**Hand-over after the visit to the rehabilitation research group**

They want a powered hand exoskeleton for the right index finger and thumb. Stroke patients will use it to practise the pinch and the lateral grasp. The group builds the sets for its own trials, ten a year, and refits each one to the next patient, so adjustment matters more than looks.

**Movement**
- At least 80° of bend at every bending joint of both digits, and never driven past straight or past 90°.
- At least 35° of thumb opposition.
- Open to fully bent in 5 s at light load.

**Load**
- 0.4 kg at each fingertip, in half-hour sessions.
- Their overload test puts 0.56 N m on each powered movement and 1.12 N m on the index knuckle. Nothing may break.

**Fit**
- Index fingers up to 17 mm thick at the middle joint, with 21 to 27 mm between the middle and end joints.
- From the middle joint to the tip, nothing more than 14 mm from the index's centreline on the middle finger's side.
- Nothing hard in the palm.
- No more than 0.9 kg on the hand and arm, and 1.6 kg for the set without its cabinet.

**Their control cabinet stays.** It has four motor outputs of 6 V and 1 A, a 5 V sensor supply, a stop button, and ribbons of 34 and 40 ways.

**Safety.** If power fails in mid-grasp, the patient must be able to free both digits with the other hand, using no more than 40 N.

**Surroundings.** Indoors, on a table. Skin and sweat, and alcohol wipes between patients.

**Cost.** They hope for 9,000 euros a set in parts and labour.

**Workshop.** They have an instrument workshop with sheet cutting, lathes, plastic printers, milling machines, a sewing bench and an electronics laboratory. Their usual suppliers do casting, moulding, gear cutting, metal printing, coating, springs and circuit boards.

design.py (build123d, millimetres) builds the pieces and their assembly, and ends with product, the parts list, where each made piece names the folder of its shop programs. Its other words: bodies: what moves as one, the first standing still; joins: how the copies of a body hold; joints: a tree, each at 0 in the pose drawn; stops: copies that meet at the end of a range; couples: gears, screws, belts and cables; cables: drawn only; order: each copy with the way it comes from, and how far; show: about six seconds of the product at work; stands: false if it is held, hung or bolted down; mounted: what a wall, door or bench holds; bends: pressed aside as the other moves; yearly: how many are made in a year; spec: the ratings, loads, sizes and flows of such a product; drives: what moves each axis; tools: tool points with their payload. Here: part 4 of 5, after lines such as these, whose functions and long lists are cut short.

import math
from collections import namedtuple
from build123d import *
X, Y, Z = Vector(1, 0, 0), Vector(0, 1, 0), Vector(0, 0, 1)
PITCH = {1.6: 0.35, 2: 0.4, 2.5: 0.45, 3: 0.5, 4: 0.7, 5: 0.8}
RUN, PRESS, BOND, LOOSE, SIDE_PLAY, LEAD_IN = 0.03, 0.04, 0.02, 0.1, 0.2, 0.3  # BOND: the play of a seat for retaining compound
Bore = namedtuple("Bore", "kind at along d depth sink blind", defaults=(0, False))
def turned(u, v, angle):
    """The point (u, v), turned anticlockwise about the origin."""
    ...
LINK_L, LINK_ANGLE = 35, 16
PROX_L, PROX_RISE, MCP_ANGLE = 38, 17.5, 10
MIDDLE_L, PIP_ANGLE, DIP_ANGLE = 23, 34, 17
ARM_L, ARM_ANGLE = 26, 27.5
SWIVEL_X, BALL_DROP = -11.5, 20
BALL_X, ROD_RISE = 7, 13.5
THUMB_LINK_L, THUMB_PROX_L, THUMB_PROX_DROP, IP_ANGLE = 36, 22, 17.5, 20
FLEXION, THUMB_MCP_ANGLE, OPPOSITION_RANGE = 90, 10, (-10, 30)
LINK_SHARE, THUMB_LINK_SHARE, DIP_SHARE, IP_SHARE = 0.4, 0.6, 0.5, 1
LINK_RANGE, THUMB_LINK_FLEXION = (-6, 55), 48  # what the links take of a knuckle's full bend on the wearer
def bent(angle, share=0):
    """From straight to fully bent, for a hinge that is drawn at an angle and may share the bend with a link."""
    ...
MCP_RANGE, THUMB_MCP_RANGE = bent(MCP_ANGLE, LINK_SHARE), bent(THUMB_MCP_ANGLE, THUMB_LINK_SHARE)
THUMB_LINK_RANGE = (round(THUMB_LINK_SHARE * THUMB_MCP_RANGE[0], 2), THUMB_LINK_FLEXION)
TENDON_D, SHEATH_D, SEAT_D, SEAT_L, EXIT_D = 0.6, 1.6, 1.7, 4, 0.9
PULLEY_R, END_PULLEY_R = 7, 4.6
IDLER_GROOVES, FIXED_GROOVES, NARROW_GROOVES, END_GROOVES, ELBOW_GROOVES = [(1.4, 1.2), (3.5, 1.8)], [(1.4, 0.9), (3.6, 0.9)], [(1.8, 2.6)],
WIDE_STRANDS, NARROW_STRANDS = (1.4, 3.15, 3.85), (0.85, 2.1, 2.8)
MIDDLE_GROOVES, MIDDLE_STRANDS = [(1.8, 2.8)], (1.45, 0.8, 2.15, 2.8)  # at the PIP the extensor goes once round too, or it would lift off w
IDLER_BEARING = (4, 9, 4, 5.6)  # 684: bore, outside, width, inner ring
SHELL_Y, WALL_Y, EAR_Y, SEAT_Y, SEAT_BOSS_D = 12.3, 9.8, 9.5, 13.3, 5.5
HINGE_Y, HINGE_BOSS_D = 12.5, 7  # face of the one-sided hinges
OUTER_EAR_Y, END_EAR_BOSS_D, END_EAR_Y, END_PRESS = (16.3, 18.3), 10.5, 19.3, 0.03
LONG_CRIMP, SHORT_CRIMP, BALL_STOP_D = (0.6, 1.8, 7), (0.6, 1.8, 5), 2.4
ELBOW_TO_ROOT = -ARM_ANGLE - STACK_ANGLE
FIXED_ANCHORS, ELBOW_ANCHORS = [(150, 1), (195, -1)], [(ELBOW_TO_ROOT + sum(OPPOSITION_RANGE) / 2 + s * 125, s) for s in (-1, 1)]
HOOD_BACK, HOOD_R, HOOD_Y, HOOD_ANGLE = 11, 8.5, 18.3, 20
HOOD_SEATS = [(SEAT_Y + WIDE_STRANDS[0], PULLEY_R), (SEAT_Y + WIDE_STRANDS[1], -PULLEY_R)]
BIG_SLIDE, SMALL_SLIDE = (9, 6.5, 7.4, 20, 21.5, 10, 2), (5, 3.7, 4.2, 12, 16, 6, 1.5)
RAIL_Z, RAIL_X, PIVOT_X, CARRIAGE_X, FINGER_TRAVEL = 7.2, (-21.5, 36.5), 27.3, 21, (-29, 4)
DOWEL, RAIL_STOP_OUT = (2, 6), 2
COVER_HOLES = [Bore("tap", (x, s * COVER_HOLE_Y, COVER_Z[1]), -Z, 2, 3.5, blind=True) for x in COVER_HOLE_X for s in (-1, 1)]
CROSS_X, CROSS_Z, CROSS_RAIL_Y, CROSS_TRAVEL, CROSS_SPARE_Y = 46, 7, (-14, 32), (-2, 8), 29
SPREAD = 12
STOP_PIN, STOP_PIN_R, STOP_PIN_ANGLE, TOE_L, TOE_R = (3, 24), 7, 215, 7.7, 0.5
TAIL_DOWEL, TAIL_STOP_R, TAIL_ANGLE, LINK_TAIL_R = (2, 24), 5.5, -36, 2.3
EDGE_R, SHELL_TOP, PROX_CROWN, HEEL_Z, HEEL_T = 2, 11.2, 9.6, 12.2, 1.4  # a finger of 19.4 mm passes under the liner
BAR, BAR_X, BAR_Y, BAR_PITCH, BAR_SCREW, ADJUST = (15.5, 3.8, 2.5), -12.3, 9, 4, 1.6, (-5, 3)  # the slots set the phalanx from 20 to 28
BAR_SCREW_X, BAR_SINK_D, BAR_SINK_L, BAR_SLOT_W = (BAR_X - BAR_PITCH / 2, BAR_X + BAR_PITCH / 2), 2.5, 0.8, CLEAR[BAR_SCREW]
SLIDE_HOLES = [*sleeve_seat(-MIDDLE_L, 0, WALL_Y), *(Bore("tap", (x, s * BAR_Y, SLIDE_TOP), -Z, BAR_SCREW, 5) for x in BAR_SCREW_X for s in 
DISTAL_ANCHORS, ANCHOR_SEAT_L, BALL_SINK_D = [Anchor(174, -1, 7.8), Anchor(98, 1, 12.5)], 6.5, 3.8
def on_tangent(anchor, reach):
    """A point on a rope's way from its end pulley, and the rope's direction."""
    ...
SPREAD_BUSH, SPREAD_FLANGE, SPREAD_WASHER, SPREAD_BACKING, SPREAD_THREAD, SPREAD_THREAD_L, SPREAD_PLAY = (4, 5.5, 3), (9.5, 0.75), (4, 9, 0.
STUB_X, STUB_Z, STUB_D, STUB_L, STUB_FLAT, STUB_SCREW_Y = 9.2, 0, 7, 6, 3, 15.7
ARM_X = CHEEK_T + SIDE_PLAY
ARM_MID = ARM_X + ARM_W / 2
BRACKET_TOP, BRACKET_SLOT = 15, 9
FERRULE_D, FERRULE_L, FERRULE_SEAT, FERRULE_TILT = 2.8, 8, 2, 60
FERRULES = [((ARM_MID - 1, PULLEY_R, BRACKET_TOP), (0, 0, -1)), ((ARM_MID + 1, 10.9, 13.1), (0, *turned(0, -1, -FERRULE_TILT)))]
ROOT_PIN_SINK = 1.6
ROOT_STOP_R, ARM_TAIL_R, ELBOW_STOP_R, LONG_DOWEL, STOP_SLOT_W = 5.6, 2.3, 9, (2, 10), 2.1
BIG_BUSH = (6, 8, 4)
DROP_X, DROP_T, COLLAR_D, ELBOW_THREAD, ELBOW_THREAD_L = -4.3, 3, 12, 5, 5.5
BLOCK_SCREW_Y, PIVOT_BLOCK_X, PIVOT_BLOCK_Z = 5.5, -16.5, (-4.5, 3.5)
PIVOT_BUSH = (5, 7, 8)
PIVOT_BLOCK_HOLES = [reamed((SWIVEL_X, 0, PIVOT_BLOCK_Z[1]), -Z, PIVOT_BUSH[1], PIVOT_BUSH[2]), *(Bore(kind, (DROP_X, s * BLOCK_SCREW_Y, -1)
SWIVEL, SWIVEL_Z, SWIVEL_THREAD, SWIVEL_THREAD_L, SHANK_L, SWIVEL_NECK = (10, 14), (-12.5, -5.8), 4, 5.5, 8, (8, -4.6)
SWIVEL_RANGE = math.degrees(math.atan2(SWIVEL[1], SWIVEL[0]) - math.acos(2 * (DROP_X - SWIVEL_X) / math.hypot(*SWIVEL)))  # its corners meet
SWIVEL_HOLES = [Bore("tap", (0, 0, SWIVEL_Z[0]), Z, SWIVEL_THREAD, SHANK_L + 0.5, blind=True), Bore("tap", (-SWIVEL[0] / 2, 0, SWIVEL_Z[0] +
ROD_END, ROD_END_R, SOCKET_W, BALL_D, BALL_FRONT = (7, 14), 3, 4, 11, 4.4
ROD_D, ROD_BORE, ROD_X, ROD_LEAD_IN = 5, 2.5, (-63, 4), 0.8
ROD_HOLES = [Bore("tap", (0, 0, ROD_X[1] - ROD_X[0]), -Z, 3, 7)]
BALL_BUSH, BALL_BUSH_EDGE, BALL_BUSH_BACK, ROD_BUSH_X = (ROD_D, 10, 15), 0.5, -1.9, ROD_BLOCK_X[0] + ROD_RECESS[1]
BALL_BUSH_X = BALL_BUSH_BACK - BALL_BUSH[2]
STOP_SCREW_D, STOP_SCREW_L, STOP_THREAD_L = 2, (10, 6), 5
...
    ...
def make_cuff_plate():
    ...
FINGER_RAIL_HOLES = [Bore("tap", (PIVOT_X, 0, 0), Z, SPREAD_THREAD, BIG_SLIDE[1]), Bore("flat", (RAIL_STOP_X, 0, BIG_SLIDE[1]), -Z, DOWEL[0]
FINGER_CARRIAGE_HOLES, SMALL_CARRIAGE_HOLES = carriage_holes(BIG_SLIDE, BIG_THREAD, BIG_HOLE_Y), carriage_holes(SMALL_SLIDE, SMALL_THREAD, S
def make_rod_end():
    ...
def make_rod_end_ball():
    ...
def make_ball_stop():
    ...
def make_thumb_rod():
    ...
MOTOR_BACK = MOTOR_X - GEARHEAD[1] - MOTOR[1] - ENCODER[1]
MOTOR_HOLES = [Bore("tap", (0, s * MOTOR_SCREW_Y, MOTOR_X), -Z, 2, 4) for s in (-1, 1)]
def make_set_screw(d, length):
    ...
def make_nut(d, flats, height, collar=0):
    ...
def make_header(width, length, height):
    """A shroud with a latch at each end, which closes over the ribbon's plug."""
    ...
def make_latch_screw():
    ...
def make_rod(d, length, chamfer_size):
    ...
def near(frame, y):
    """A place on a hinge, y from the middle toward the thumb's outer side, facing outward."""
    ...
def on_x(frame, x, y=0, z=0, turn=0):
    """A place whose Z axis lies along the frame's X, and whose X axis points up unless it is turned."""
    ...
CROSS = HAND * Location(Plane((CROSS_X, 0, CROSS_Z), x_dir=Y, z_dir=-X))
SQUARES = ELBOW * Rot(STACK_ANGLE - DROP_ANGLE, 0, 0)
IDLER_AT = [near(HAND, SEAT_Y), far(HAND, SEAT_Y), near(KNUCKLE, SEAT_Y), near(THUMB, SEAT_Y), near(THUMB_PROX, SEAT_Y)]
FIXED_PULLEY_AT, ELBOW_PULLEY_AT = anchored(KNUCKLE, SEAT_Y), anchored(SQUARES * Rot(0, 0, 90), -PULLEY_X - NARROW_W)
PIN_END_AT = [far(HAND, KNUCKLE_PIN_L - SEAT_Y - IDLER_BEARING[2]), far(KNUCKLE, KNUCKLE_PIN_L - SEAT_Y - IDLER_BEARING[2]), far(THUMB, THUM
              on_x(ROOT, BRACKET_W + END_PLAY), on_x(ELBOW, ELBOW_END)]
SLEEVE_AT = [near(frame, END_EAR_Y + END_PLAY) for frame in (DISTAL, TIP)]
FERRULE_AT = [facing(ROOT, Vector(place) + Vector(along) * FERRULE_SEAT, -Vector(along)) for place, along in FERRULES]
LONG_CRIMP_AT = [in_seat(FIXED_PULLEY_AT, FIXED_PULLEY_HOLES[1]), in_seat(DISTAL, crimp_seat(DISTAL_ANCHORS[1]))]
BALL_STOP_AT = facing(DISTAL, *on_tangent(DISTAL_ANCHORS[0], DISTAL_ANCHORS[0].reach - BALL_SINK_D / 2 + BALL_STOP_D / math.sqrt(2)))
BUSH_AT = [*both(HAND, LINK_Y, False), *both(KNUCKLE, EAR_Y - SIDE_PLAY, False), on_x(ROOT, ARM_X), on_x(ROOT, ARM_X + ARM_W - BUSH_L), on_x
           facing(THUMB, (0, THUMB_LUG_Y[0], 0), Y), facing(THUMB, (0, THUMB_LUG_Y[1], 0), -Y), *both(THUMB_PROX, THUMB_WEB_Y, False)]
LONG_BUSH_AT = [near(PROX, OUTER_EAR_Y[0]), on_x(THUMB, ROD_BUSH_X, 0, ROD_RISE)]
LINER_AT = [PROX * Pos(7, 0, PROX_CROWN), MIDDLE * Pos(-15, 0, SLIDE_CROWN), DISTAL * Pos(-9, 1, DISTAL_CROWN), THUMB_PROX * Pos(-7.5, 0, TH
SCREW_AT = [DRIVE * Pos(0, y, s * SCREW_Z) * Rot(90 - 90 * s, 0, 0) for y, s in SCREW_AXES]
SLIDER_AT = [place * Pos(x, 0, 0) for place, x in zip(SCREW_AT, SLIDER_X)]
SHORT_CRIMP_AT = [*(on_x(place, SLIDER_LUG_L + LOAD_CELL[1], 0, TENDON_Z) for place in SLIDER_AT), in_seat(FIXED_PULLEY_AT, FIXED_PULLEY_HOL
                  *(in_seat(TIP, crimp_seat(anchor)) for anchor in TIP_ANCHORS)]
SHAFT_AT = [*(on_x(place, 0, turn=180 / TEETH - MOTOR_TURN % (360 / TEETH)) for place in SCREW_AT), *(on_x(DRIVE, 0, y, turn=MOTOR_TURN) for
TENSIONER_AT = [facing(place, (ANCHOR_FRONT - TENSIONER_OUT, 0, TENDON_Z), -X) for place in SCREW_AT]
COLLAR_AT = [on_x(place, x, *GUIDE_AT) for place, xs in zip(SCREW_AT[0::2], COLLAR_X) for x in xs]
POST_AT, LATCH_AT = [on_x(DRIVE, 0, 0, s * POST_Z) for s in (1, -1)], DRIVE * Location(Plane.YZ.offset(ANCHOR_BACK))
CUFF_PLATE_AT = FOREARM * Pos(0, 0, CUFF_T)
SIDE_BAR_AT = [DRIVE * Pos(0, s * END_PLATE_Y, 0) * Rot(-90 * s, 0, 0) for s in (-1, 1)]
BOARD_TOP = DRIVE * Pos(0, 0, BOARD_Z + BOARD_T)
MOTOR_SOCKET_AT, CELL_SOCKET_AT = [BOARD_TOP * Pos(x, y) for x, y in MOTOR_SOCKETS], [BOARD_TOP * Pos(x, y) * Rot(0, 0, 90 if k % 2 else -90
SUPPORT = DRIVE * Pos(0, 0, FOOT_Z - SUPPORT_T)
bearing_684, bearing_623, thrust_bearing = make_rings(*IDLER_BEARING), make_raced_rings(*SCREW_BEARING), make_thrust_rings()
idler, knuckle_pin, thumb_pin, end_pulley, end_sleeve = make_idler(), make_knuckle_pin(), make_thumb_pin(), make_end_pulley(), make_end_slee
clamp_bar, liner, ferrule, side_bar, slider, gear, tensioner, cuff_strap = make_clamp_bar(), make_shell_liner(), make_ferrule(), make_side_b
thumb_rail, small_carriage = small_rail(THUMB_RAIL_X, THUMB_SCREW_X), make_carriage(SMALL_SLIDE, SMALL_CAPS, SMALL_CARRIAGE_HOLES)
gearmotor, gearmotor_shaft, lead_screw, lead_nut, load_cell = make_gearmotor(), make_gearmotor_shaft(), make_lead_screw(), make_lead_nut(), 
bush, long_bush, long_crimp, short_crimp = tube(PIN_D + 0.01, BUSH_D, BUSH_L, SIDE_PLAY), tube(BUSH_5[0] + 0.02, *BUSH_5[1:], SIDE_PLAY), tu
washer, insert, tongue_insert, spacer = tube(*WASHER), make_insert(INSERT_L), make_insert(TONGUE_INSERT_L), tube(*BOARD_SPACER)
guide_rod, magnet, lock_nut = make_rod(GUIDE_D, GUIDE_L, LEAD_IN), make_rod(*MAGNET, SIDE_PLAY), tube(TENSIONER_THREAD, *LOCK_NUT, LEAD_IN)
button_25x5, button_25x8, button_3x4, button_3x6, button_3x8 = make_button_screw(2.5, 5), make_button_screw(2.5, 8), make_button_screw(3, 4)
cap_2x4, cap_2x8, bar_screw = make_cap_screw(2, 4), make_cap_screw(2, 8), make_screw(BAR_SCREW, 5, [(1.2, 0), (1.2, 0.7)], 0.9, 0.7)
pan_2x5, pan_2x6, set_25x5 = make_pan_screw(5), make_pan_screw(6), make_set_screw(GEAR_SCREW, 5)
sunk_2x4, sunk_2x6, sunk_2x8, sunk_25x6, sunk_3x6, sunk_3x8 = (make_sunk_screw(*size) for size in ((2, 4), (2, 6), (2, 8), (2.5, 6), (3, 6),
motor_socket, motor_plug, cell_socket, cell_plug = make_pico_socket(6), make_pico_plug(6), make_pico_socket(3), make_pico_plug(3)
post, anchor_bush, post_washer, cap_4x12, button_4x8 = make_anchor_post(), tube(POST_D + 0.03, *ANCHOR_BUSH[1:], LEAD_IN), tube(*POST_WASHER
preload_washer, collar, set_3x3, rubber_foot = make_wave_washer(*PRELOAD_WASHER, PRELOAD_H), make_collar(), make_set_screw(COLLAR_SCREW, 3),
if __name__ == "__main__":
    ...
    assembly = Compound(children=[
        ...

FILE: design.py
        *[MIDDLE * Pos(x, s * BAR_Y, SHELL_TOP + BAR[2] - BAR_SINK_L) * bar_screw for s in (-1, 1) for x in BAR_SCREW_X],  # Bar screw
        DISTAL * make_distal_shell(),  # Distal shell-1
        ROOT * make_opposition_bracket(),  # Opposition bracket-1
        facing(ROOT, (STUB_X - STUB_FLAT - 4, STUB_SCREW_Y, STUB_Z), -X) * make_set_screw(3, 4),  # Bracket set screw-1
        *[place * ferrule for place in (*FERRULE_AT, *(head * Pos(0, 0, TENSIONER_HEAD[1] - TENSIONER_SOCKET[1]) for head in TENSIONER_AT))],  # Ferrule
        facing(ROOT, (ROOT_PIN_SINK, 0, 0), -X) * make_root_pin(),  # Root pin-1
        ARM * make_opposition_link(),  # Opposition link-1
        on_x(ELBOW, ARM_X) * tube(BIG_BUSH[0] + 0.01, *BIG_BUSH[1:], SIDE_PLAY),  # Elbow bush-1
        on_x(SQUARES, 0) * make_elbow_shaft(),  # Elbow shaft-1
        on_x(ARM, ARM_MID - LONG_DOWEL[1] / 2, ELBOW_STOP_R - ARM_L) * make_rod(*LONG_DOWEL, SIDE_PLAY),  # Elbow dowel-1
        ELBOW_PULLEY_AT * make_elbow_pulley(),  # Elbow pulley-1
        facing(ELBOW, (DROP_X, 0, 0), -X) * make_nut(ELBOW_THREAD, 8, 4.7),  # Elbow nut-1
        STACK * make_drop_link(),  # Drop link-1
        STACK * make_pivot_block(),  # Pivot block-1
        *[facing(STACK, (DROP_X + DROP_T, s * BLOCK_SCREW_Y, -1), X) * cap_2x8 for s in (-1, 1)],  # Pivot block screw
        PIVOT * Pos(0, 0, PIVOT_BLOCK_Z[0]) * tube(PIVOT_BUSH[0] + 0.01, *PIVOT_BUSH[1:], SIDE_PLAY),  # Pivot bush-1
        PIVOT * make_swivel(),  # Swivel-1
        PIVOT * Pos(0, 0, STUD_TOP) * make_nut(SWIVEL_THREAD, 7, 5, 1.8),  # Swivel nut-1
        facing(PIVOT, (-SWIVEL_THREAD / 2 - 3, 0, SWIVEL_Z[0] + 2.5), -X) * make_set_screw(2.5, 3),  # Swivel set screw-1
        BALL * make_rod_end(),  # Rod end-1
        ROD * make_rod_end_ball(),  # Rod end ball-1
        on_x(ROD, ROD_X[0]) * make_thumb_rod(),  # Thumb rod-1
        on_x(ROD, ROD_X[1]) * tube(*ROD_WASHER),  # Rod washer-1
        on_x(ROD, ROD_X[1] + ROD_WASHER[2]) * button_3x6,  # Rod screw-1
        THUMB * make_thumb_link(),  # Thumb link-1
        on_x(THUMB, BALL_BUSH_X, 0, ROD_RISE) * tube(ROD_D + 0.01, *BALL_BUSH[1:], BALL_BUSH_EDGE),  # Ball bush-1
        *[near(frame, SEAT_Y + IDLER_BEARING[2]) * thumb_pin for frame in (THUMB, THUMB_PROX)],  # Thumb pin
        THUMB * make_thumb_yoke(),  # Thumb yoke-1
        *[THUMB * Pos(x, y, YOKE_Z[1]) * cap_2x4 for x, y in YOKE_SCREWS],  # Yoke screw
        *[THUMB * Pos(THUMB_CARRIAGE_X, s * THUMB_RAIL_Y, SADDLE_TOP) * small_carriage for s in (-1, 1)],  # Thumb carriage
        *[THUMB * Pos(0, s * THUMB_RAIL_Y, SADDLE_TOP) * thumb_rail for s in (-1, 1)],  # Thumb rail
        *[THUMB * Pos(x, s * THUMB_RAIL_Y, SADDLE_TOP + SMALL_SLIDE[1]) * pan_2x6 for s in (-1, 1) for x in THUMB_SCREW_X],  # Thumb rail screw
        THUMB * make_thumb_saddle(),  # Thumb saddle-1
        THUMB * make_saddle_liner(),  # Saddle liner-1
        THUMB * Pos(*BAND_AT) * Rot(0, BAND_TILT, 0) * make_thumb_band(),  # Thumb band-1
        THUMB_PROX * make_thumb_proximal_shell(),  # Thumb proximal shell-1
        facing(THUMB_PROX, Vector(SHELL_SCREW_TIP) - X * STOP_SCREW_L[0], -X) * make_set_screw(STOP_SCREW_D, STOP_SCREW_L[0]),  # Shell stop screw-1
        facing(THUMB, Vector(LINK_SCREW_TIP) - X * STOP_SCREW_L[1], -X) * make_set_screw(STOP_SCREW_D, STOP_SCREW_L[1]),  # Link stop screw-1
        TIP * make_thumb_distal_shell(),  # Thumb distal shell-1
        *[place * idler for place in IDLER_AT],  # Idler
        *[place * bearing_684[0] for place in IDLER_AT],  # Idler inner ring
        *[place * bearing_684[1] for place in IDLER_AT],  # Idler outer ring
        on_x(ROOT, PULLEY_X) * make_narrow_idler(),  # Narrow idler-1
        *[facing(frame, (0, -OUTER_EAR_Y[0], 0), Y) * end_pulley for frame in (DISTAL, TIP)],  # End pulley
        *[place * end_sleeve for place in SLEEVE_AT],  # End sleeve
        *[facing(frame, (0, -wall, 0), Y) * sunk_25x6 for frame, wall in ((DISTAL, WALL_Y), (TIP, THUMB_WALL_Y))],  # Sleeve screw
        *[place * washer for place in PIN_END_AT],  # Pin washer
        *[place * Pos(0, 0, WASHER[2]) * button_25x5 for place in PIN_END_AT],  # Pin screw
        *[place * bush for place in BUSH_AT],  # Bush
        *[place * long_bush for place in LONG_BUSH_AT],  # Long bush
        BALL_STOP_AT * make_ball_stop(),  # Ball stop-1
        *[place * long_crimp for place in LONG_CRIMP_AT],  # Long crimp
        *[place * short_crimp for place in SHORT_CRIMP_AT],  # Short crimp
        *[place * liner for place in LINER_AT],  # Shell liner
        DRIVE * make_sheath_plate(),  # Sheath plate-1
        DRIVE * make_gear_plate(),  # Gear plate-1
        *[place * side_bar for place in SIDE_BAR_AT],  # Side bar
        *[place * Pos(x, y, SIDE_BAR_T) * sunk_3x8 for place in SIDE_BAR_AT for x, y in SIDE_SCREWS],  # Side screw
        DRIVE * make_guard(),  # Guard-1
        *[place * Pos(x, 0, SIDE_BAR_T + GUARD_T) * button_3x4 for place in SIDE_BAR_AT for x in GUARD_SCREW_X],  # Guard screw
        *[on_x(DRIVE, 0, y) * gearmotor for y in LANES],  # Gearmotor
        *[place * gearmotor_shaft for place in SHAFT_AT[8:]],  # Gearmotor shaft

        *[facing(DRIVE, (DRIVE_L, y + s * MOTOR_SCREW_Y, 0), X) * sunk_2x6 for y in LANES for s in (-1, 1)],  # Motor screw
        *[place * lead_screw for place in SHAFT_AT[0:8:2]],  # Right lead screw
        *[place * lead_screw for place in SHAFT_AT[1:8:2]],  # Left lead screw
        *[on_x(place, 0) * lead_nut for place in SLIDER_AT[0::2]],  # Right lead nut
        *[on_x(place, 0) * lead_nut for place in SLIDER_AT[1::2]],  # Left lead nut
        *[on_x(place, x) * bearing_623[0] for x in (0, GEAR_PLATE_X) for place in SCREW_AT],  # Screw inner ring
        *[on_x(place, x) * bearing_623[1] for x in (0, GEAR_PLATE_X) for place in SCREW_AT],  # Screw outer ring
        *[on_x(place, GEAR_PLATE_X + SCREW_BEARING[2]) * preload_washer for place in SCREW_AT],  # Preload washer
        *[on_x(place, THRUST_X) * thrust_bearing[0] for place in SCREW_AT],  # Thrust housing ring
        *[on_x(place, THRUST_X) * thrust_bearing[1] for place in SCREW_AT],  # Thrust shaft ring
        *[place * Pos(0, 0, GEAR_X) * gear for place in SHAFT_AT],  # Gear
        *[facing(place, (SHAFT_FLAT + 5, 0, GEAR_X + GEAR_W + GEAR_HUB_L / 2), X) * set_25x5 for place in SHAFT_AT],  # Gear set screw
        *[place * slider for place in SLIDER_AT],  # Slider
        *[on_x(place, SLIDER_LUG_L, 0, TENDON_Z) * load_cell for place in SLIDER_AT],  # Load cell
        *[place * Pos(SLIDER_LUG_L / 2, 0, SLIDER_FACE[3][1] - MAGNET_SEAT) * magnet for place in SLIDER_AT[1::2]],  # Magnet
        *[on_x(place, GEAR_PLATE_X + GUIDE_SEAT - GUIDE_L, *GUIDE_AT) * guide_rod for place in SCREW_AT],  # Guide rod
        *[place * collar for place in COLLAR_AT],  # Stroke collar
        *[facing(place, (GUIDE_D / 2 + 3, 0, COLLAR[2] / 2), X) * set_3x3 for place in COLLAR_AT],  # Collar set screw
        *[place * post for place in POST_AT],  # Anchor post
        *[place * Pos(0, 0, END_PLATE_T) * cap_4x12 for place in POST_AT],  # Post screw
        DRIVE * make_anchor_plate(),  # Anchor plate-1
        *[place * Pos(0, 0, ANCHOR_BACK - ANCHOR_BUSH[2]) * anchor_bush for place in POST_AT],  # Anchor bush
        *[facing(place, (0, 0, POST_END), -Z) * post_washer for place in POST_AT],  # Post washer
        *[facing(place, (0, 0, POST_END - POST_WASHER[2]), -Z) * button_4x8 for place in POST_AT],  # Post end screw
        LATCH_AT * make_release_latch(),  # Release latch-1
        LATCH_AT * Pos(0, 0, LATCH_T) * tube(*LATCH_WASHER[:2], LATCH_SPRING_T),  # Latch spring washer-1
        LATCH_AT * Pos(0, 0, LATCH_T + LATCH_SPRING_GAP) * tube(*LATCH_WASHER),  # Latch washer-1
        LATCH_AT * Pos(0, 0, -LATCH_SCREW_SEAT) * make_latch_screw(),  # Latch screw-1
        *[place * tensioner for place in TENSIONER_AT],  # Tensioner
        *[place * Pos(0, 0, -TENSIONER_OUT) * lock_nut for place in TENSIONER_AT],  # Lock nut
        SUPPORT * make_support_plate(),  # Support plate-1
        *[facing(SUPPORT, (x, y, 0), -Z) * button_3x8 for x, y in FOOT_SCREWS],  # Foot screw
        *[SUPPORT * Pos(x, y) * rubber_foot for x, y in RUBBER_FEET],  # Rubber foot
        DRIVE * Pos(0, 0, BOARD_Z) * make_sensor_board(),  # Sensor board-1
        *[DRIVE * Pos(x, y, FOOT_Z) * spacer for x, y in BOARD_SCREWS],  # Board spacer
        *[BOARD_TOP * Pos(x, y) * button_25x8 for x, y in BOARD_SCREWS],  # Board screw
        BOARD_TOP * Pos(HEADER_X[0], 0) * make_header(*HEADERS[0]),  # Header-1
        BOARD_TOP * Pos(HEADER_X[1], 0) * make_header(*HEADERS[1]),  # Motor header-1
        *[place * motor_socket for place in MOTOR_SOCKET_AT],  # Motor socket
        *[place * motor_plug for place in MOTOR_SOCKET_AT],  # Motor plug
        *[place * cell_socket for place in CELL_SOCKET_AT],  # Cell socket
        *[place * cell_plug for place in CELL_SOCKET_AT],  # Cell plug
        FOREARM * make_cuff(),  # Cuff-1
        CUFF_PLATE_AT * make_cuff_plate(),  # Cuff plate-1
        *[FOREARM * Pos(x, 0, 0) * cuff_strap for x in CUFF_STRAP_X],  # Cuff strap
    ])


# ======== The product
def n(name, *numbers):
    """The names of some copies of a piece."""
    return [f"{name}-{k}" for k in numbers or (1,)]


def threads(holes, *more):
    taps = [{"male": False, "d": hole.d, "pitch": PITCH[hole.d], "from": list(hole.at), "to": list(Vector(hole.at) + Vector(hole.along) * hole.depth)} for hole in holes if hole.kind == "tap"]
    return [*taps, *({"male": True, "d": d, "pitch": PITCH[d], "from": [0, 0, start], "to": [0, 0, start + length]} for d, start, length in more)]


def made(name, material, finish, holes=(), *studs):
    listed = threads(holes, *studs)
    return {name: {"folder": name.lower().replace(" ", "_"), "material": material, "finish": finish, **({"threads": listed} if listed else {})}}


def bought(name, finish, material, grams, holes=(), *studs):
    listed = threads(holes, *studs)
    return {"bought": name, "finish": finish, "material": material, "grams": grams, **({"threads": listed} if listed else {})}


TITANIUM, STAINLESS, BRONZE = ("titanium grade 2", "#555551 titanium"), ("stainless steel 303", "#8d8b86 steel"), ("phosphor bronze", "#625848 bronze")
SHEET_STEEL = ("stainless steel 304", "stainless steel")
PIN_STEEL = ("stainless steel 420", "#8d8b86 steel")  # bar as sold, hardened and tempered to 800 MPa
BRASS, ALUMINIUM, NYLON, FOAM, WEBBING = ("brass C360", "brass"), ("aluminium 7075-T6", "aluminium"), ("PA12", "#1c1c1c plastic"), ("foam", "black foam"), ("fabric", "black fabric")
FINGER_SLIDE, CROSS_SLIDE, THUMB_SLIDE = (f"miniature ball rail size {size} x {xs[1] - xs[0]:g} with short carriage" for size, xs in ((9, RAIL_X), (5, CROSS_RAIL_Y), (5, THUMB_RAIL_X)))
THRUST_BALLS, HARD_STEEL = "miniature thrust ball bearing F3-8M, 3 x 8 x 3.5", "hardened steel, 60 HRC"
GEARMOTOR, POLYMER_ROD_END = "coreless DC gear motor 6 V 3.11 W, 14:1 planetary gearbox, 400-line encoder", "polymer rod end 5 mm with M4 shank"
RIGHT_SCREW, LEFT_SCREW = (f"lead screw M4 x 0.7 {hand} hand with flanged bronze nut" for hand in ("right", "left"))

PIECES = {
    **made("Dorsal plate", *NYLON), **made("Knuckle plate", *NYLON), **made("Dorsal pad", *FOAM), **made("Palm strap", *WEBBING), **made("Thumb base strap", *WEBBING),
    **made("Dorsal frame", *TITANIUM, FRAME_HOLES), **made("Spread clevis", *TITANIUM), **made("Spread pin", *PIN_STEEL, (), (SPREAD_THREAD, 0, -SPREAD_THREAD_L[0]), (SPREAD_THREAD, SPREAD_PIN_L, SPREAD_THREAD_L[1])),
    **made("Wrist strap", *WEBBING), **made("Hook tape", *WEBBING), **made("Hook patch", *WEBBING), **made("Rail cover", "aluminium 6061-T6", "#7c7f80 anodised", COVER_HOLES), **made("Guard", "PC", "clear plastic"),
    **made("Knuckle block", *TITANIUM), **made("Knuckle link", *TITANIUM), **made("Knuckle pin", *PIN_STEEL, [pin_thread(KNUCKLE_PIN_L)]), **made("Proximal shell", *TITANIUM),
    **made("Middle pin", *PIN_STEEL, [pin_thread(MIDDLE_PIN_L)]), **made("Middle idler", *BRONZE), **made("Middle shell", *TITANIUM), **made("Middle slide", *TITANIUM, SLIDE_HOLES),
    **made("Clamp bar", "aluminium 6061-T6", "black anodised"), **made("Distal shell", *TITANIUM), **made("Shell liner", *FOAM),
    **made("Idler", *BRONZE), **made("Narrow idler", *BRONZE), **made("Fixed pulley", *BRONZE), **made("End pulley", *BRONZE), **made("Elbow pulley", *BRONZE), **made("End sleeve", *PIN_STEEL, SLEEVE_HOLES),
    **made("Opposition bracket", *TITANIUM), **made("Ferrule", *BRASS), **made("Root pin", *PIN_STEEL, [pin_thread(ROOT_PIN_L)]), **made("Opposition link", *TITANIUM),
    **made("Elbow shaft", *PIN_STEEL, ELBOW_SHAFT_HOLES, (ELBOW_THREAD, DROP_X + SIDE_PLAY, -ELBOW_THREAD_L)), **made("Drop link", *TITANIUM), **made("Pivot block", *STAINLESS, PIVOT_BLOCK_HOLES),
    **made("Swivel", *STAINLESS, SWIVEL_HOLES, (SWIVEL_THREAD, STUD_TOP, SWIVEL_THREAD_L)), **made("Thumb link", *TITANIUM, THUMB_LINK_HOLES), **made("Thumb pin", *PIN_STEEL, [pin_thread(THUMB_PIN_L)]),
    **made("Thumb yoke", *TITANIUM), **made("Thumb saddle", *TITANIUM, SADDLE_HOLES), **made("Saddle liner", *FOAM), **made("Thumb band", "fabric", "#d8d8d8 fabric"),
    **made("Thumb proximal shell", *TITANIUM, THUMB_PROX_HOLES), **made("Thumb distal shell", *TITANIUM),
    **made("Sheath plate", *ALUMINIUM, SHEATH_PLATE_HOLES), **made("Gear plate", *ALUMINIUM, GEAR_PLATE_HOLES), **made("Side bar", "aluminium 5052-H32", "aluminium", SIDE_BAR_HOLES), **made("Slider", *BRASS),
    **made("Gear", "acetal (POM)", "#e8e6d4 plastic", GEAR_HOLES), **made("Tensioner", *BRASS, (), (TENSIONER_THREAD, 0, -TENSIONER_L)), **made("Sensor board", "FR4", "green"),
    **made("Support plate", "aluminium 5052-H32", "aluminium", SUPPORT_THREADS), **made("Cuff", *WEBBING), **made("Cuff strap", *WEBBING), **made("Cuff plate", *NYLON),
    **made("Anchor plate", *ALUMINIUM, ANCHOR_HOLES), **made("Anchor post", *ALUMINIUM, POST_HOLES), **made("Release latch", *SHEET_STEEL), **made("Strap clamp", *SHEET_STEEL),
    "Finger rail": bought(FINGER_SLIDE, "#8a8c8c steel", "stainless steel", 22, FINGER_RAIL_HOLES), "Finger carriage": bought(FINGER_SLIDE, "#505254 steel", "stainless steel", 11, FINGER_CARRIAGE_HOLES),
    "Cross rail": bought(CROSS_SLIDE, "stainless steel", "stainless steel", 5.6), "Cross carriage": bought(CROSS_SLIDE, "#505254 steel", "stainless steel", 3.5, SMALL_CARRIAGE_HOLES),
    "Thumb rail": bought(THUMB_SLIDE, "stainless steel", "stainless steel", 6.5), "Thumb carriage": bought(THUMB_SLIDE, "#505254 steel", "stainless steel", 3.5, SMALL_CARRIAGE_HOLES),
    "Spread bush": bought("flanged polymer plain bush 4 x 5.5 x 3, flange 9.5 x 0.75", "#3a3a3a plastic", "PA6-GF30", 0.1), "Spread washer": bought("polymer thrust washer 4 x 9 x 0.6", "#3a3a3a plastic", "PA6-GF30", 0.04),
    "Backing washer": bought("heavy washer DIN 7349 M3, 3.2 x 9 x 1, A2", "stainless steel", "stainless steel", 0.44),
    **{name: bought(f"hardened dowel pin {d} m6 x {length}, stainless steel C1, ISO 8734", "stainless steel", "stainless steel 420", grams) for name, (d, length), grams in (("Stop dowel", DOWEL, 0.15), ("Elbow dowel", LONG_DOWEL, 0.25), ("Stop pin", STOP_PIN, 1.3), ("Tail dowel", TAIL_DOWEL, 0.6))},
    "Thrust housing ring": bought(THRUST_BALLS, "steel", "steel", 0.3), "Thrust shaft ring": bought(THRUST_BALLS, "steel", "steel", 0.55),
    "Lock nut": bought("knurled brass nut M4, 9 x 2.5", "brass", "brass C360", 1.1, [Bore("tap", (0, 0, 0), Z, TENSIONER_THREAD, LOCK_NUT[1])]),
    "Rod end": bought(POLYMER_ROD_END, "black plastic", "PA6-GF30", 1.5, (), (SWIVEL_THREAD, BALL_DROP + SWIVEL_Z[0], SHANK_L)), "Rod end ball": bought(POLYMER_ROD_END, "#b8ab88 plastic", "acetal (POM)", 0.8),
    "Thumb rod": bought("hardened hollow shaft 5 h6 x 2.5 x 67, hard-chromed, one end tapped M3", "chrome", HARD_STEEL, 7.7, ROD_HOLES),
    "Idler inner ring": bought("BEARING 684", "stainless steel", "stainless steel", 0.38), "Idler outer ring": bought("BEARING 684", "stainless steel", "stainless steel", 1.18),
    "Ball bush": bought("linear ball bush 5 x 10 x 15, stainless, 167 N", "stainless steel", "stainless steel", 4), "Long bush": bought("wrapped composite bush 5 x 7 x 5, bronze-backed", "bronze", "phosphor bronze", 0.8),
    "Bush": bought("wrapped composite bush 4 x 5.5 x 3, bronze-backed", "bronze", "phosphor bronze", 0.28), "Elbow bush": bought("wrapped composite bush 6 x 8 x 4, bronze-backed", "bronze", "phosphor bronze", 0.8),
    "Pivot bush": bought("wrapped composite bush 5 x 7 x 8, bronze-backed", "bronze", "phosphor bronze", 1.25), "Ball stop": bought("stainless ball stop for one 0.6 mm rope, swaged to 2.4", "#555551 steel", "stainless steel", 0.05),
    "Long crimp": bought("copper stop for one 0.6 mm rope, swaged round to 1.8 x 7", "#6b4a35 copper", "copper", 0.14),
    "Short crimp": bought("copper stop for one 0.6 mm rope, swaged round to 1.8 x 5", "#6b4a35 copper", "copper", 0.1), "Guide rod": bought(f"ground shaft 3 h6 x {GUIDE_L}", "stainless steel", "stainless steel 420", 3.5),
    "Gearmotor": bought(GEARMOTOR, "#2f62c8 paint", "steel", 39, MOTOR_HOLES), "Gearmotor shaft": bought(GEARMOTOR, "steel", "steel", 1),
    "Right lead screw": bought(RIGHT_SCREW, "stainless steel", "stainless steel", 5.5), "Right lead nut": bought(RIGHT_SCREW, "bronze", "phosphor bronze", 3.7),
    "Left lead screw": bought(LEFT_SCREW, "stainless steel", "stainless steel", 5.5), "Left lead nut": bought(LEFT_SCREW, "bronze", "phosphor bronze", 3.7),
    "Load cell": bought("through-hole load cell 200 N, 7 x 4, 5 V with amplifier in its lead", "#2fc040 paint", "aluminium", 1),
    "Header": bought("boxed pin header 2 x 17 with long latches, 2.54 mm, 2 A", "black plastic", "PBT-GF30", 6), "Motor header": bought("boxed pin header 2 x 20 with long latches, 2.54 mm, 2 A", "black plastic", "PBT-GF30", 6.5),
    "Preload washer": {**bought(f"wave spring washer for bearing 623, 9.8 x 7.6 x 0.12, {PRELOAD_FREE} free, 8 N at {PRELOAD_H}", "steel", "spring steel", 0.03), "flexible": True},
    "Stroke collar": bought("set collar 3 x 8 x 5, tapped M3", "stainless steel", "stainless steel", 1.6, COLLAR_HOLES), "Anchor bush": bought("polymer plain bush 10 x 12 x 20", "#3a3a3a plastic", "PA6-GF30", 1),
    "Latch screw": bought("shoulder screw 4 x 6, M3, 12.9", "blackened steel", "alloy steel 12.9", 1.7, (), (LATCH_SCREW[2], 0, -LATCH_SCREW[3])),
    "Post washer": bought("large washer ISO7093 M4, 12 x 1, zinc steel", "zinc steel", "steel", 0.8),
    "Motor socket": bought("PicoBlade socket, 6 ways, 1 A", "#e9e2cc plastic", "PA6", 0.12), "Motor plug": bought("PicoBlade plug, 6 ways, 1 A", "white plastic", "PA6", 0.18),
    "Cell socket": bought("PicoBlade socket, 3 ways", "#e9e2cc plastic", "PA6", 0.08), "Cell plug": bought("PicoBlade plug, 3 ways", "white plastic", "PA6", 0.11),
    "Board spacer": bought("nylon spacer 2.7 x 5 x 4", "white plastic", "PA6", 0.1), "Bar screw": bought("miniature socket screw M1.6 x 5, head 2.4, A2", "stainless steel", "stainless steel", 0.1, (), (BAR_SCREW, 0, -5)),
    # Of these, all screws, nuts and washers on the hand are ordered in A2 stainless steel.
    **{name: {"bought": size} for name, size in {
        "Insert": "INSERT M2.5x3", "Plate screw": "ISO7380 M2.5x5", "Tongue insert": "INSERT M2.5x5", "Tongue screw": "ISO7380 M2.5x8", "Rod washer": "ISO7089 M3", "Rod screw": "ISO7380 M3x6",
        "Rail screw": "ISO7045 M2x6", "Clevis screw": "ISO10642 M2x4", "Spread nut": "ISO4032 M3", "Carriage screw": "ISO10642 M3x6", "Middle screw": "ISO10642 M2.5x6", "Guard screw": "ISO7380 M3x4",
        "Block screw": "ISO7045 M2x5", "Bracket set screw": "ISO4026 M3x4", "Elbow nut": "ISO4032 M5", "Pivot block screw": "ISO4762 M2x8", "Swivel nut": "ISO10511 M4", "Swivel set screw": "ISO4026 M2.5x3",
        "Yoke screw": "ISO4762 M2x4", "Thumb rail screw": "ISO7045 M2x6", "Sleeve screw": "ISO10642 M2.5x6", "Pin washer": "ISO7089 M2.5",
        "Pin screw": "ISO7380 M2.5x5", "Side screw": "ISO10642 M3x8", "Motor screw": "ISO10642 M2x6", "Screw inner ring": "BEARING 623", "Screw outer ring": "BEARING 623", "Gear set screw": "ISO4026 M2.5x5",
        "Collar set screw": "ISO4026 M3x3", "Post screw": "ISO4762 M4x12", "Post end screw": "ISO7380 M4x8", "Latch spring washer": "DIN137 M4", "Latch washer": "ISO7089 M4", "Rubber foot": "FOOT 10x3",
        "Shell stop screw": "ISO4026 M2x10", "Link stop screw": "ISO4026 M2x6", "Strap screw": "ISO10642 M2x8", "Magnet": "MAGNET 3x5", "Foot screw": "ISO7380 M3x8", "Board screw": "ISO7380 M2.5x8"}.items()},
}

# The lead screws are numbered by lanes, the upper (right-hand, flexor) before the lower (left-hand, extensor).
SCREWS = range(1, 9)


def lead(part, k):
    return f"{'Right' if k % 2 else 'Left'} lead {part}-{(k + 1) // 2}"


def pin_set(k):
    return [*n("Pin washer", k), *n("Pin screw", k)]


BODIES = {
    "hand back": n("Dorsal frame"),
    "spread clevis": [*n("Cross carriage"), *n("Spread clevis"), *n("Clevis screw", 1, 2), *n("Spread bush")],
    "finger rail": [*n("Finger rail"), *n("Stop dowel"), *n("Spread pin"), *n("Spread washer"), *n("Backing washer"), *n("Spread nut")],
    "knuckle block": [*n("Knuckle block"), *n("Finger carriage"), *n("Carriage screw", 1, 2), *n("Rail cover"), *n("Block screw", 1, 2), *n("Knuckle pin"), *pin_set(1), *n("Idler inner ring", 1, 2)],
    "knuckle link": [*n("Knuckle link"), *n("Bush", 1, 2, 3, 4), *n("Tail dowel")],
    "proximal shell": [*n("Proximal shell"), *n("Fixed pulley"), *n("Long crimp"), *n("Short crimp", 9), *n("Knuckle pin", 2), *pin_set(2), *n("Idler inner ring", 3), *n("Middle pin"), *n("Middle screw"), *n("Stop pin"), *n("Shell liner")],
    "middle shell": [*n("Middle shell"), *n("Middle slide"), *n("Clamp bar", 1, 2), *n("Bar screw", 1, 2, 3, 4), *n("Long bush"), *n("End sleeve"), *n("Sleeve screw"), *n("Shell liner", 2)],
    "distal shell": [*n("Distal shell"), *n("End pulley"), *n("Ball stop"), *n("Long crimp", 2), *n("Shell liner", 3)],
    "opposition link": [*n("Opposition link"), *n("Bush", 5, 6, 7), *n("Elbow bush"), *n("Stop dowel", 2), *n("Elbow dowel")],
    "drop link": [*n("Drop link"), *n("Elbow shaft"), *n("Elbow pulley"), *n("Elbow nut"), *pin_set(6), *n("Short crimp", 10, 11), *n("Pivot block"), *n("Pivot block screw", 1, 2), *n("Pivot bush")],
    "swivel": [*n("Swivel"), *n("Swivel nut"), *n("Swivel set screw"), *n("Rod end")],
    "thumb rod": [*n("Thumb rod"), *n("Rod end ball"), *n("Rod washer"), *n("Rod screw")],
    "thumb link": [*n("Thumb link"), *n("Long bush", 2), *n("Ball bush"), *n("Link stop screw"), *n("Bush", 10, 11), *n("Thumb pin"), *pin_set(3), *n("Idler inner ring", 4)],
    "thumb yoke": [*n("Thumb yoke"), *n("Bush", 8, 9), *n("Thumb carriage", 1, 2), *n("Yoke screw", 1, 2, 3, 4)],
    "thumb saddle": [*n("Thumb saddle"), *n("Thumb rail", 1, 2), *n("Thumb rail screw", 1, 2, 3, 4), *n("Saddle liner"), *n("Thumb band")],
    "thumb proximal shell": [*n("Thumb proximal shell"), *n("Shell stop screw"), *n("Thumb pin", 2), *pin_set(4), *n("Idler inner ring", 5), *n("End sleeve", 2), *n("Sleeve screw", 2), *n("Shell liner", 4)],
    "thumb distal shell": [*n("Thumb distal shell"), *n("End pulley", 2), *n("Short crimp", 12, 13), *n("Shell liner", 5)],
    **{f"idler {k}": [*n("Idler", k), *n("Idler outer ring", k)] for k in range(1, 6)},
    "idler 6": n("Middle idler"), "idler 7": n("Narrow idler"),
    "anchor plate": [*n("Anchor plate"), *n("Anchor bush", 1, 2), *n("Stop dowel", 3), *n("Latch screw"), *n("Latch washer"), *n("Latch spring washer"), *n("Tensioner", *SCREWS), *n("Lock nut", *SCREWS), *n("Ferrule", *range(3, 11))],
    "release latch": n("Release latch"),
    **{f"motor {k}": [*n("Gearmotor shaft", k), *n("Gear", k + 8), *n("Gear set screw", k + 8)] for k in range(1, 5)},
    **{f"screw {k}": [lead("screw", k), *n("Gear", k), *n("Gear set screw", k), *n("Screw inner ring", k, k + 8), *n("Thrust shaft ring", k)] for k in SCREWS},
    **{f"slider {k}": [*n("Slider", k), lead("nut", k), *n("Load cell", k), *n("Short crimp", k), *([] if k % 2 else n("Magnet", k // 2))] for k in SCREWS},
}


def joins(kind, host, *copies):
    return [[copy, host, kind] for copy in copies]


SOCKETS = [*n("Header"), *n("Motor header"), *n("Motor socket", 1, 2, 3, 4), *n("Cell socket", *SCREWS)]
# Glue on metal seats is retaining compound. Every screw and nut on the hand, and every set screw, goes in with removable thread lock.
JOINS = [
    *joins("press", "Knuckle plate-1", *n("Insert", 1, 2)), *joins("press", "Dorsal plate-1", *n("Tongue insert", 1, 2, 3, 4)), *joins("glue", "Dorsal plate-1", "Dorsal pad-1", "Hook tape-1"),
    *joins("sew", "Dorsal pad-1", "Palm strap-1"), *joins("glue", "Dorsal frame-1", "Thumb base strap-1", "Wrist strap-1"), *joins("press", "Spread clevis-1", "Spread bush-1"), *joins("press", "Finger rail-1", "Stop dowel-1"),
    *joins("press", "Knuckle link-1", *n("Bush", 1, 2, 3, 4)), *joins("glue", "Knuckle link-1", "Tail dowel-1"), *joins("press", "Proximal shell-1", "Fixed pulley-1"), *joins("glue", "Proximal shell-1", "Stop pin-1"), *joins("press", "Middle shell-1", "Long bush-1"),
    *joins("press", "Distal shell-1", "End pulley-1"), *joins("press", "Thumb distal shell-1", "End pulley-2"), *joins("glue", "Opposition bracket-1", *n("Ferrule", 1, 2)),
    *joins("press", "Opposition link-1", *n("Bush", 5, 6, 7), "Elbow bush-1"), *joins("glue", "Opposition link-1", "Stop dowel-2", "Elbow dowel-1"), *joins("press", "Pivot block-1", "Pivot bush-1"),
    *joins("press", "Rod end ball-1", "Thumb rod-1"), *joins("press", "Thumb link-1", "Long bush-2", *n("Bush", 10, 11)), *joins("glue", "Thumb link-1", "Ball bush-1"), *joins("press", "Thumb yoke-1", *n("Bush", 8, 9)),
    *joins("glue", "Thumb saddle-1", "Saddle liner-1", "Thumb band-1"),
    *([f"Shell liner-{k}", host, "glue"] for k, host in enumerate(("Proximal shell-1", "Middle slide-1", "Distal shell-1", "Thumb proximal shell-1", "Thumb distal shell-1"), 1)),
    *([f"Idler outer ring-{k}", f"Idler-{k}", "glue"] for k in range(1, 6)),
    *joins("glue", "Gear plate-1", *n("Guide rod", *SCREWS)), *joins("press", "Anchor plate-1", *n("Anchor bush", 1, 2)), *joins("glue", "Anchor plate-1", "Stop dowel-3"),
    *(join for k in SCREWS for join in (*joins("glue", f"Slider-{k}", lead("nut", k), f"Load cell-{k}"), *joins("glue", lead("screw", k), f"Screw inner ring-{k}"), *joins("press", lead("screw", k), f"Screw inner ring-{k + 8}"))),
    *joins("solder", "Sensor board-1", *SOCKETS), *([socket.replace("socket", "plug"), socket, "press"] for socket in SOCKETS[2:]),
    *([f"Magnet-{k}", f"Slider-{2 * k}", "glue"] for k in range(1, 5)), *joins("glue", "Support plate-1", *n("Rubber foot", 1, 2, 3, 4)),
    *joins("glue", "Cuff-1", "Cuff plate-1"), *joins("sew", "Cuff-1", *n("Cuff strap", 1, 2), *n("Hook patch", 1, 2)),
]

BALL_RANGE, ROD_TRAVEL = [-10, 10], [round(BALL_FRONT + BALL_BUSH_BACK - BALL_X, 1), 28]
# Tendon travel in mm for one degree of each line's joint
TRAVEL = [math.radians(r) for r in ((1 + THUMB_LINK_SHARE) * PULLEY_R + IP_SHARE * END_PULLEY_R, 2 * PULLEY_R, PULLEY_R + DIP_SHARE * END_PULLEY_R, (1 + LINK_SHARE) * PULLEY_R)]
DRIVEN = ["T3 thumb MCP", "O1 opposition", "I6 PIP", "I5 MCP"]
# The motor gives 3 mN m continuously, and 32 mN m at the screw. The greased M4 thread (friction 0.12) with the slider's drag takes 0.42 N mm for each newton: 77 N at the slider.
# Less 5 N for the paying-out side, and through the lined sheath (0.73) and the idlers (0.9), 45 N reach the hand.
# The drivers' 1 A gives 5.2 mN m: 130 N at the slider and 80 N at the hand, which every piece bears. In use the load cells hold every joint but the index's knuckle to 0.45 N m.
# Every driven hinge has a 7 mm pulley. Speeds are for the motor's limit of 10,000 rpm, at light load; the PIP line also pays out for the knuckle, 11 of its 29 mm.
# Both index lines pass the knuckle, so its pieces bear twice the peak, 1.12 N m; in use the processor holds the sum of their load cells to 0.55 N m.
TENDON_SPEED, TENDON_RATED, TENDON_PEAK = 10000 / 60 / GEAR_RATIO * LEAD, 45, 80
RATED_TORQUE, PEAK_TORQUE = (round(newtons * PULLEY_R / 1000, 3) for newtons in (TENDON_RATED, TENDON_PEAK))


def joint(name, kind, on, moves, frame, axis, span=None, **more):
    return {"name": name, "type": kind, "on": on, "moves": moves, "at": at(frame), "axis": way(frame, axis), **({"range": list(span)} if span else {}), **more}


def scaled(span, factor):
    return sorted(round(a * factor, 2) for a in span)

# The joints held by "load" are free, and the wearer's digits move them. The thumb pulls off its rod to be put on; the range of O4 ends while the rod still fills both bushes.
JOINTS = [
    joint("I1 cross slide", "slide", "hand back", "spread clevis", CROSS, X, CROSS_TRAVEL, holds_by="load"),
    joint("I2 spread", "hinge", "spread clevis", "finger rail", HAND * Pos(PIVOT_X, 0, RAIL_Z), Z, (-SPREAD, SPREAD), holds_by="load"),
    joint("I3 finger slide", "slide", "finger rail", "knuckle block", HAND * Pos(0, 0, RAIL_Z), X, FINGER_TRAVEL, holds_by="load"),
    joint("I4 knuckle link", "hinge", "knuckle block", "knuckle link", HAND, -Y, LINK_RANGE),
    joint("I5 MCP", "hinge", "knuckle link", "proximal shell", KNUCKLE, -Y, MCP_RANGE),
    joint("I6 PIP", "hinge", "proximal shell", "middle shell", PROX * Pos(0, -OUTER_EAR_Y[1], 0), -Y, bent(PIP_ANGLE)),
    joint("I7 DIP", "hinge", "middle shell", "distal shell", DISTAL * Pos(0, -OUTER_EAR_Y[0], 0), -Y, bent(DIP_ANGLE)),
    joint("O1 opposition", "hinge", "hand back", "opposition link", ROOT * Pos(ARM_MID, 0, 0), X, OPPOSITION_RANGE),
    joint("O2 elbow", "hinge", "opposition link", "drop link", ELBOW * Pos(ARM_MID, 0, 0), -X, OPPOSITION_RANGE),
    joint("O5 swivel", "hinge", "drop link", "swivel", PIVOT, Z, (-round(SWIVEL_RANGE, 1), round(SWIVEL_RANGE, 1)), holds_by="load"),
    joint("O3 ball", "ball", "swivel", "thumb rod", ROD, X, holds_by="load", range={"tilt": BALL_RANGE, "lean": BALL_RANGE, "turn": BALL_RANGE}),
    joint("O4 rod slide", "slide", "thumb rod", "thumb link", ROD * Pos(-25, 0, 0), -X, ROD_TRAVEL, holds_by="load", comes_out=True),
    joint("T2 thumb link", "hinge", "thumb link", "thumb yoke", THUMB, Y, THUMB_LINK_RANGE),
    joint("T1 thumb slide", "slide", "thumb yoke", "thumb saddle", THUMB * Pos(THUMB_CARRIAGE_X, 0, SADDLE_TOP), X, THUMB_TRAVEL, holds_by="load"),
    joint("T3 thumb MCP", "hinge", "thumb link", "thumb proximal shell", THUMB_PROX, -Y, THUMB_MCP_RANGE),
    joint("T4 thumb IP", "hinge", "thumb proximal shell", "thumb distal shell", TIP * Pos(0, -OUTER_EAR_Y[0], 0), -Y, bent(IP_ANGLE)),
    *(joint(f"idler {k}", "hinge", on, f"idler {k}", place, Z) for k, (on, place) in enumerate(zip(
        ("knuckle block", "knuckle block", "proximal shell", "thumb link", "thumb proximal shell", "proximal shell", "hand back"), (*IDLER_AT, near(PROX, HINGE_Y + END_PLAY), on_x(ROOT, PULLEY_X))), 1)),
    *(joint(f"slider {k}", "slide", "hand back", f"slider {k}", SLIDER_AT[k - 1], X, scaled(STROKES[(k - 1) // 2], 1 if k % 2 else -1)) for k in SCREWS),
    *(joint(f"screw {k}", "hinge", "hand back", f"screw {k}", SCREW_AT[k - 1] * Pos(GEAR_X, 0, 0), X) for k in SCREWS),
    *(joint(f"motor {k}", "hinge", "hand back", f"motor {k}", DRIVE * Pos(GEAR_X, y, 0), X) for k, y in enumerate(LANES, 1)),
    joint("release", "slide", "hand back", "anchor plate", LATCH_AT, Z, (-LATCH_PLAY, RELEASE_TRAVEL), after={"release latch": LATCH_SWING}, holds_by=["Release latch-1", "Anchor post-1"]),
    joint("release latch", "hinge", "anchor plate", "release latch", LATCH_AT, Z, (0, LATCH_SWING), holds_by=["Latch spring washer-1", "Release latch-1"]),
]


def tendon_couple(follows, drive, ratio):
    return {"follows": follows, "drive": drive, "ratio": round(ratio, 5), "cable": True}


COUPLES = [
    tendon_couple("I4 knuckle link", "I5 MCP", LINK_SHARE), tendon_couple("I7 DIP", "I6 PIP", DIP_SHARE), tendon_couple("O2 elbow", "O1 opposition", 1),
    tendon_couple("T2 thumb link", "T3 thumb MCP", THUMB_LINK_SHARE), tendon_couple("T4 thumb IP", "T3 thumb MCP", IP_SHARE),
    *(tendon_couple(f"slider {2 * k + 1}", DRIVEN[k], TRAVEL[k]) for k in range(4)),
    *({"follows": f"screw {k}", "drive": f"slider {k}", "ratio": -360 / LEAD, "between": [lead("screw", k), lead("nut", k)], "unit": True} for k in SCREWS[0::2]),
    *({"follows": f"motor {k}", "drive": f"screw {2 * k - 1}", "ratio": -1, "between": n("Gear", k + 8, 2 * k - 1)} for k in range(1, 5)),
    *({"follows": f"screw {2 * k}", "drive": f"motor {k}", "ratio": -1, "between": n("Gear", 2 * k, k + 8)} for k in range(1, 5)),
    *({"follows": f"slider {k}", "drive": f"screw {k}", "ratio": LEAD / 360, "between": [lead("nut", k), lead("screw", k)], "unit": True} for k in SCREWS[1::2]),
]


def point(body, frame, place, direction=None):
    return [body, at(frame, *place), *([way(frame, Vector(direction).normalized())] if direction is not None else [])]


def on_rim(body, frame, y, radius, sense, *angles):
    """Where a tendon lies on a pulley, at angles from the frame's X toward its Z; sense 1 runs toward larger angles."""
    return [point(body, frame, (x, y, z), (dx, 0, dz)) for (x, z), (dx, dz) in ((turned(radius, 0, angle), turned(0, sense, angle)) for angle in angles)]


def full_turn(body, frame, ys, sense, start):
    """A tendon that would lift off its idler goes once round it, from one strand's place to the next; the next link takes it from the last quarter."""
    return [place for angle in (0, 70, 140, 210, 280) for place in on_rim(body, frame, ys[0] + (ys[1] - ys[0]) * min(angle / 210, 1), PULLEY_R, sense, start + sense * angle)]


def from_hood(body, frame, sense, angle, seat):
    """The end of a sheath in its hood, and the tendon's way out."""
    dx, dz = turned(-1, 0, angle)
    return [point(body, frame, (x, sense * seat[0], z), (dx, 0, dz)) for x, z in (turned(u, seat[1], angle) for u in (HOOD_BACK + 3, HOOD_BACK - SEAT_L + 1))]


def to_crimp(body, place, length):
    return [point(body, place, (0, 0, z), Z) for z in (0, length)]


def to_seat(body, frame, y, start, anchor):
    """Round a fixed pulley, halfway from an angle to the rope's seat."""
    angle, sense = anchor
    wrap = (sense * (angle - start)) % 360
    return on_rim(body, frame, y, PULLEY_R, sense, start + sense * wrap / 2)


PROX_SLOPE, THUMB_SLOPE = math.degrees(math.atan2(PROX_RISE, PROX_L)), math.degrees(math.atan2(THUMB_PROX_DROP, THUMB_PROX_L))
# Where each sheath sweeps on its way from the comb to the hand, by screws. Behind the comb they fan out in a bow with 60 mm of slack or more, for the slides' travel and 40 degrees of the wrist
SWEEPS = [[(172, -38, 6), (129, -32, -36), (90, -32, -43)], [(166, -40, -4), (116, -44, -36), (70, -46, -46)], [(165, -24, 33), (112, -16, 25), (68, -24, 28), (53, -28, 30)], [(168, -19, 30), (117, -14, 20), (79, -8, 16), (53, -5, 21)],
          [(165, -21, 42), (107, -16, 34), (72, -17, 27), (48, -19, 20)], [(168, -15, 37), (117, -11, 26), (73, -13, 26), (34, -16, 21)], [(176, -18, 44), (131, 0, 23), (86, 9, 18), (46, 19, 14)], [(178, -14, 42), (136, 4, 21), (89, 11, 15), (44, 15, 14)]]
BOW_AT, BOW_FAN = (130, -70, 10), 5


def sheath(k):
    lane, seat = (k - 1) // 2, HOOD_SEATS[k % 2]
    ends = [from_hood("thumb yoke", THUMB, -1, 0, seat), [point("hand back", FERRULE_AT[(k - 1) % 2], (0, 0, z), -Z) for z in (FERRULE_L + 2, FERRULE_L - SEAT_L + 1)],
            from_hood("knuckle block", HAND, -1, HOOD_ANGLE, seat), from_hood("knuckle block", HAND, 1, HOOD_ANGLE, seat)][lane]
    mouth, (y, z) = TENSIONER_HEAD[1] - TENSIONER_SOCKET[1] + FERRULE_L, COMB_WAYS[k - 1]
    return [*(point("anchor plate", TENSIONER_AT[k - 1], (0, 0, mouth + out), Z) for out in (1 - SEAT_L, 2)), point("hand back", CUFF_PLATE_AT, Vector(BOW_AT) + Vector(0, y, z - COMB[1] / 2) * BOW_FAN),
            *(point("hand back", CUFF_PLATE_AT, (COMB_X + s * COMB[0], y, z), -X) for s in (1, -1)), *(point("hand back", HAND, place) for place in SWEEPS[k - 1]), *ends]


def tendon(k):
    """A flexor (odd k) passes under its pulleys and an extensor over them."""
    lane, s = (k - 1) // 2, -1 if k % 2 else 1
    strands = (1, 2) if s < 0 else (0, 0)
    wide, middle = [(1 if lane == 3 else -1) * (SEAT_Y + WIDE_STRANDS[j]) for j in strands], [-HINGE_Y - END_PLAY - y for y in MIDDLE_STRANDS[2 * (s < 0):][:2]]

    def over(body, after, frame, ys, start, stop):
        """Round an idler, from one link to the next; once round it if the rope changes its strand."""
        return [*(full_turn(body, frame, ys, s, start + 90 * s) if ys[0] != ys[1] else on_rim(body, frame, ys[0], PULLEY_R, s, start + 90 * s)), *on_rim(after, frame, ys[1], PULLEY_R, s, stop + 90 * s)]

    def to_end(before, body, frame, angle, slope, anchor, length):
        """On to an end pulley from the link before it, and off it through its stop."""
        y, arrival = on_tangent(anchor, 0)[0].Y, slope - angle + 95 * s
        return [*on_rim(before, frame, y, END_PULLEY_R, s, arrival), *on_rim(body, frame, y, END_PULLEY_R, s, anchor.angle), *(point(body, frame, *on_tangent(anchor, anchor.reach + out)) for out in (0, length))]

    if lane == 0:
        return [*over("thumb yoke", "thumb link", THUMB, wide, -5 * s, 0), *over("thumb link", "thumb proximal shell", THUMB_PROX, wide[::-1], 0, THUMB_SLOPE),
                *to_end("thumb proximal shell", "thumb distal shell", TIP, IP_ANGLE, THUMB_SLOPE, TIP_ANCHORS[s > 0], SHORT_CRIMP[2])]
    if lane == 1:
        ys, y = [-PULLEY_X - NARROW_STRANDS[j] for j in ((0, 0) if s < 0 else (2, 1))], -PULLEY_X - ELBOW_GROOVES[0][0]
        cross, (place, along) = math.degrees(math.asin(2 * PULLEY_R / ARM_L)), FERRULES[(k - 1) % 2]
        root, arm, elbow = (frame * Rot(0, 0, 90) for frame in (ROOT, ARM, SQUARES))
        idler = on_rim("hand back", root, ys[0], PULLEY_R, s, 0, -45, -90) if s < 0 else full_turn("hand back", root, ys, s, 180 - FERRULE_TILT)
        return [*(point("hand back", ROOT, Vector(place) + Vector(along) * depth, along) for depth in (0, (BRACKET_SLOT - place[2]) / along[2])),
                *idler, *on_rim("opposition link", arm, ys[1], PULLEY_R, s, s * (90 + cross)), *on_rim("opposition link", arm * Pos(-ARM_L, 0, 0), y, PULLEY_R, -s, s * (cross - 90)),
                *to_seat("drop link", elbow, y, s * (cross - 90) + ELBOW_TO_ROOT, ELBOW_ANCHORS[k % 2]), *to_crimp("drop link", SHORT_CRIMP_AT[9 + k % 2], SHORT_CRIMP[2])]
    knuckle = over("knuckle block", "knuckle link", HAND, wide, HOOD_ANGLE - 5 * s, LINK_ANGLE)
    if lane == 3:
        y, (place, size) = SEAT_Y + FIXED_GROOVES[k % 2][0], ((SHORT_CRIMP_AT[8], SHORT_CRIMP), (LONG_CRIMP_AT[0], LONG_CRIMP))[k % 2]
        return [*knuckle, *on_rim("knuckle link", LINK * Pos(-LINK_L, 0, 0), y, PULLEY_R, s, 90 * s),
                *to_seat("proximal shell", KNUCKLE, y, LINK_ANGLE - MCP_ANGLE + 90 * s, FIXED_ANCHORS[k % 2]), *to_crimp("proximal shell", place, size[2])]
    return [*knuckle, *over("knuckle link", "proximal shell", KNUCKLE, wide[::-1], LINK_ANGLE - MCP_ANGLE, PROX_SLOPE), *over("proximal shell", "middle shell", PROX, middle[::-1], PROX_SLOPE, PIP_ANGLE + 5 * s),
            *to_end("middle shell", "distal shell", DISTAL, DIP_ANGLE, 0, DISTAL_ANCHORS[s > 0], (BALL_STOP_D / 3, LONG_CRIMP[2])[s > 0])]


def from_slider(k):
    return [point(f"slider {k}", SLIDER_AT[k - 1], (x, 0, TENDON_Z), -X) for x in (SLIDER_LUG_L + LOAD_CELL[1] + SHORT_CRIMP[2], 0)]


def to_plug(place):
    return [point("hand back", place, (0, 0, PICO_WALL + PICO_PLUG_H + up), -Z) for up in (3, 0)]


def motor_lead(k):
    return [*(point("hand back", DRIVE, (MOTOR_BACK - out, LANES[k], 0), -X) for out in (0, 3)), *to_plug(MOTOR_SOCKET_AT[k])]


def cell_lead(k):
    """It leaves its load cell sideways, rolls in a loop between the lanes, and passes the sheath plate's edge, where it is taped, clear of the feet, the posts and the tendons."""
    slider, screw, place, x, y, top = f"slider {k}", SCREW_AT[k - 1], SLIDER_AT[k - 1], SLIDER_LUG_L + LOAD_CELL[1] / 2, -7, END_PLATE_TOP - SCREW_Z + 2.5
    loop = x + (MID_STROKE + (STROKES[(k - 1) // 2][1] - STROKES[(k - 1) // 2][0]) / 2 - SLIDER_X[k - 1]) / 2 + 4
    (socket_x, socket_y), lane = CELL_SOCKETS[k - 1], LANES[(k - 1) // 2]
    way_down = math.copysign(4.5, (19 - abs(lane)) * lane)
    edge, down = (y, [(-7, way_down, top - 4), (socket_x, way_down, -SCREW_Z), (socket_x, way_down, -2 * SCREW_Z)]) if k % 2 else (-3, [(socket_x / 2, (lane - socket_y - 3) / 2, top - 3.5)])
    return [point(slider, place, (x, -LOAD_CELL[0] / 2, TENDON_Z), -Y), point(slider, place, (x + 3, y, TENDON_Z), X), point(slider, place, (loop, y, TENDON_Z), X), point(slider, place, (loop, y, top), -X),
            *(point("hand back", screw, (x, edge, top), -X) for x in (END_PLATE_T, 0)), *(point("hand back", screw, place, -Z if k % 2 and j else None) for j, place in enumerate(down)), *to_plug(CELL_SOCKET_AT[k - 1])]


# The cabinet (medical supply, four servo drivers, processor, red stop button) is left out. Its two ribbons, with strain reliefs, latch into headers of different sizes, and every second wire of each is ground.
# Interlock: the drivers' enable is the sensor rail itself, which comes in on Header-1 and goes back through 220 ohms on pin 19 of the Motor header. If either ribbon is pulled or the rail fails, all four drivers switch off.
# Motor rails: 6 V, limited to 1 A each, from the four drivers, which the stop button cuts off: Motor header, board, Motor sockets 1 to 4, motor leads.
# Sensor rail: 5 V, 0.3 A, from the cabinet on pins 17 and 18 of Header-1, for 4 encoders, 8 load cells and 8 Hall switches.
# Encoders: A and B through the motor leads to the Motor header, and on to their drivers.
# Load cells: cell leads to Cell sockets 1 to 8 and Header-1, to the processor's analogue inputs.
# Hall switches: on the board under the lower sliders' magnets, through Header-1 to the drivers' limit inputs, which read an open wire as tripped. There are no brakes and no fans.
CABLES = [*({"d": 1.4, "finish": "grey plastic", "through": motor_lead(k)} for k in range(4)), *({"d": 0.9, "finish": "black rubber", "through": cell_lead(k)} for k in SCREWS),
          *({"d": SHEATH_D, "finish": "stainless steel", "through": sheath(k)} for k in SCREWS),
          *({"d": TENDON_D, "finish": "stainless steel", "through": [*from_slider(k), *sheath(k), *tendon(k)]} for k in SCREWS)]
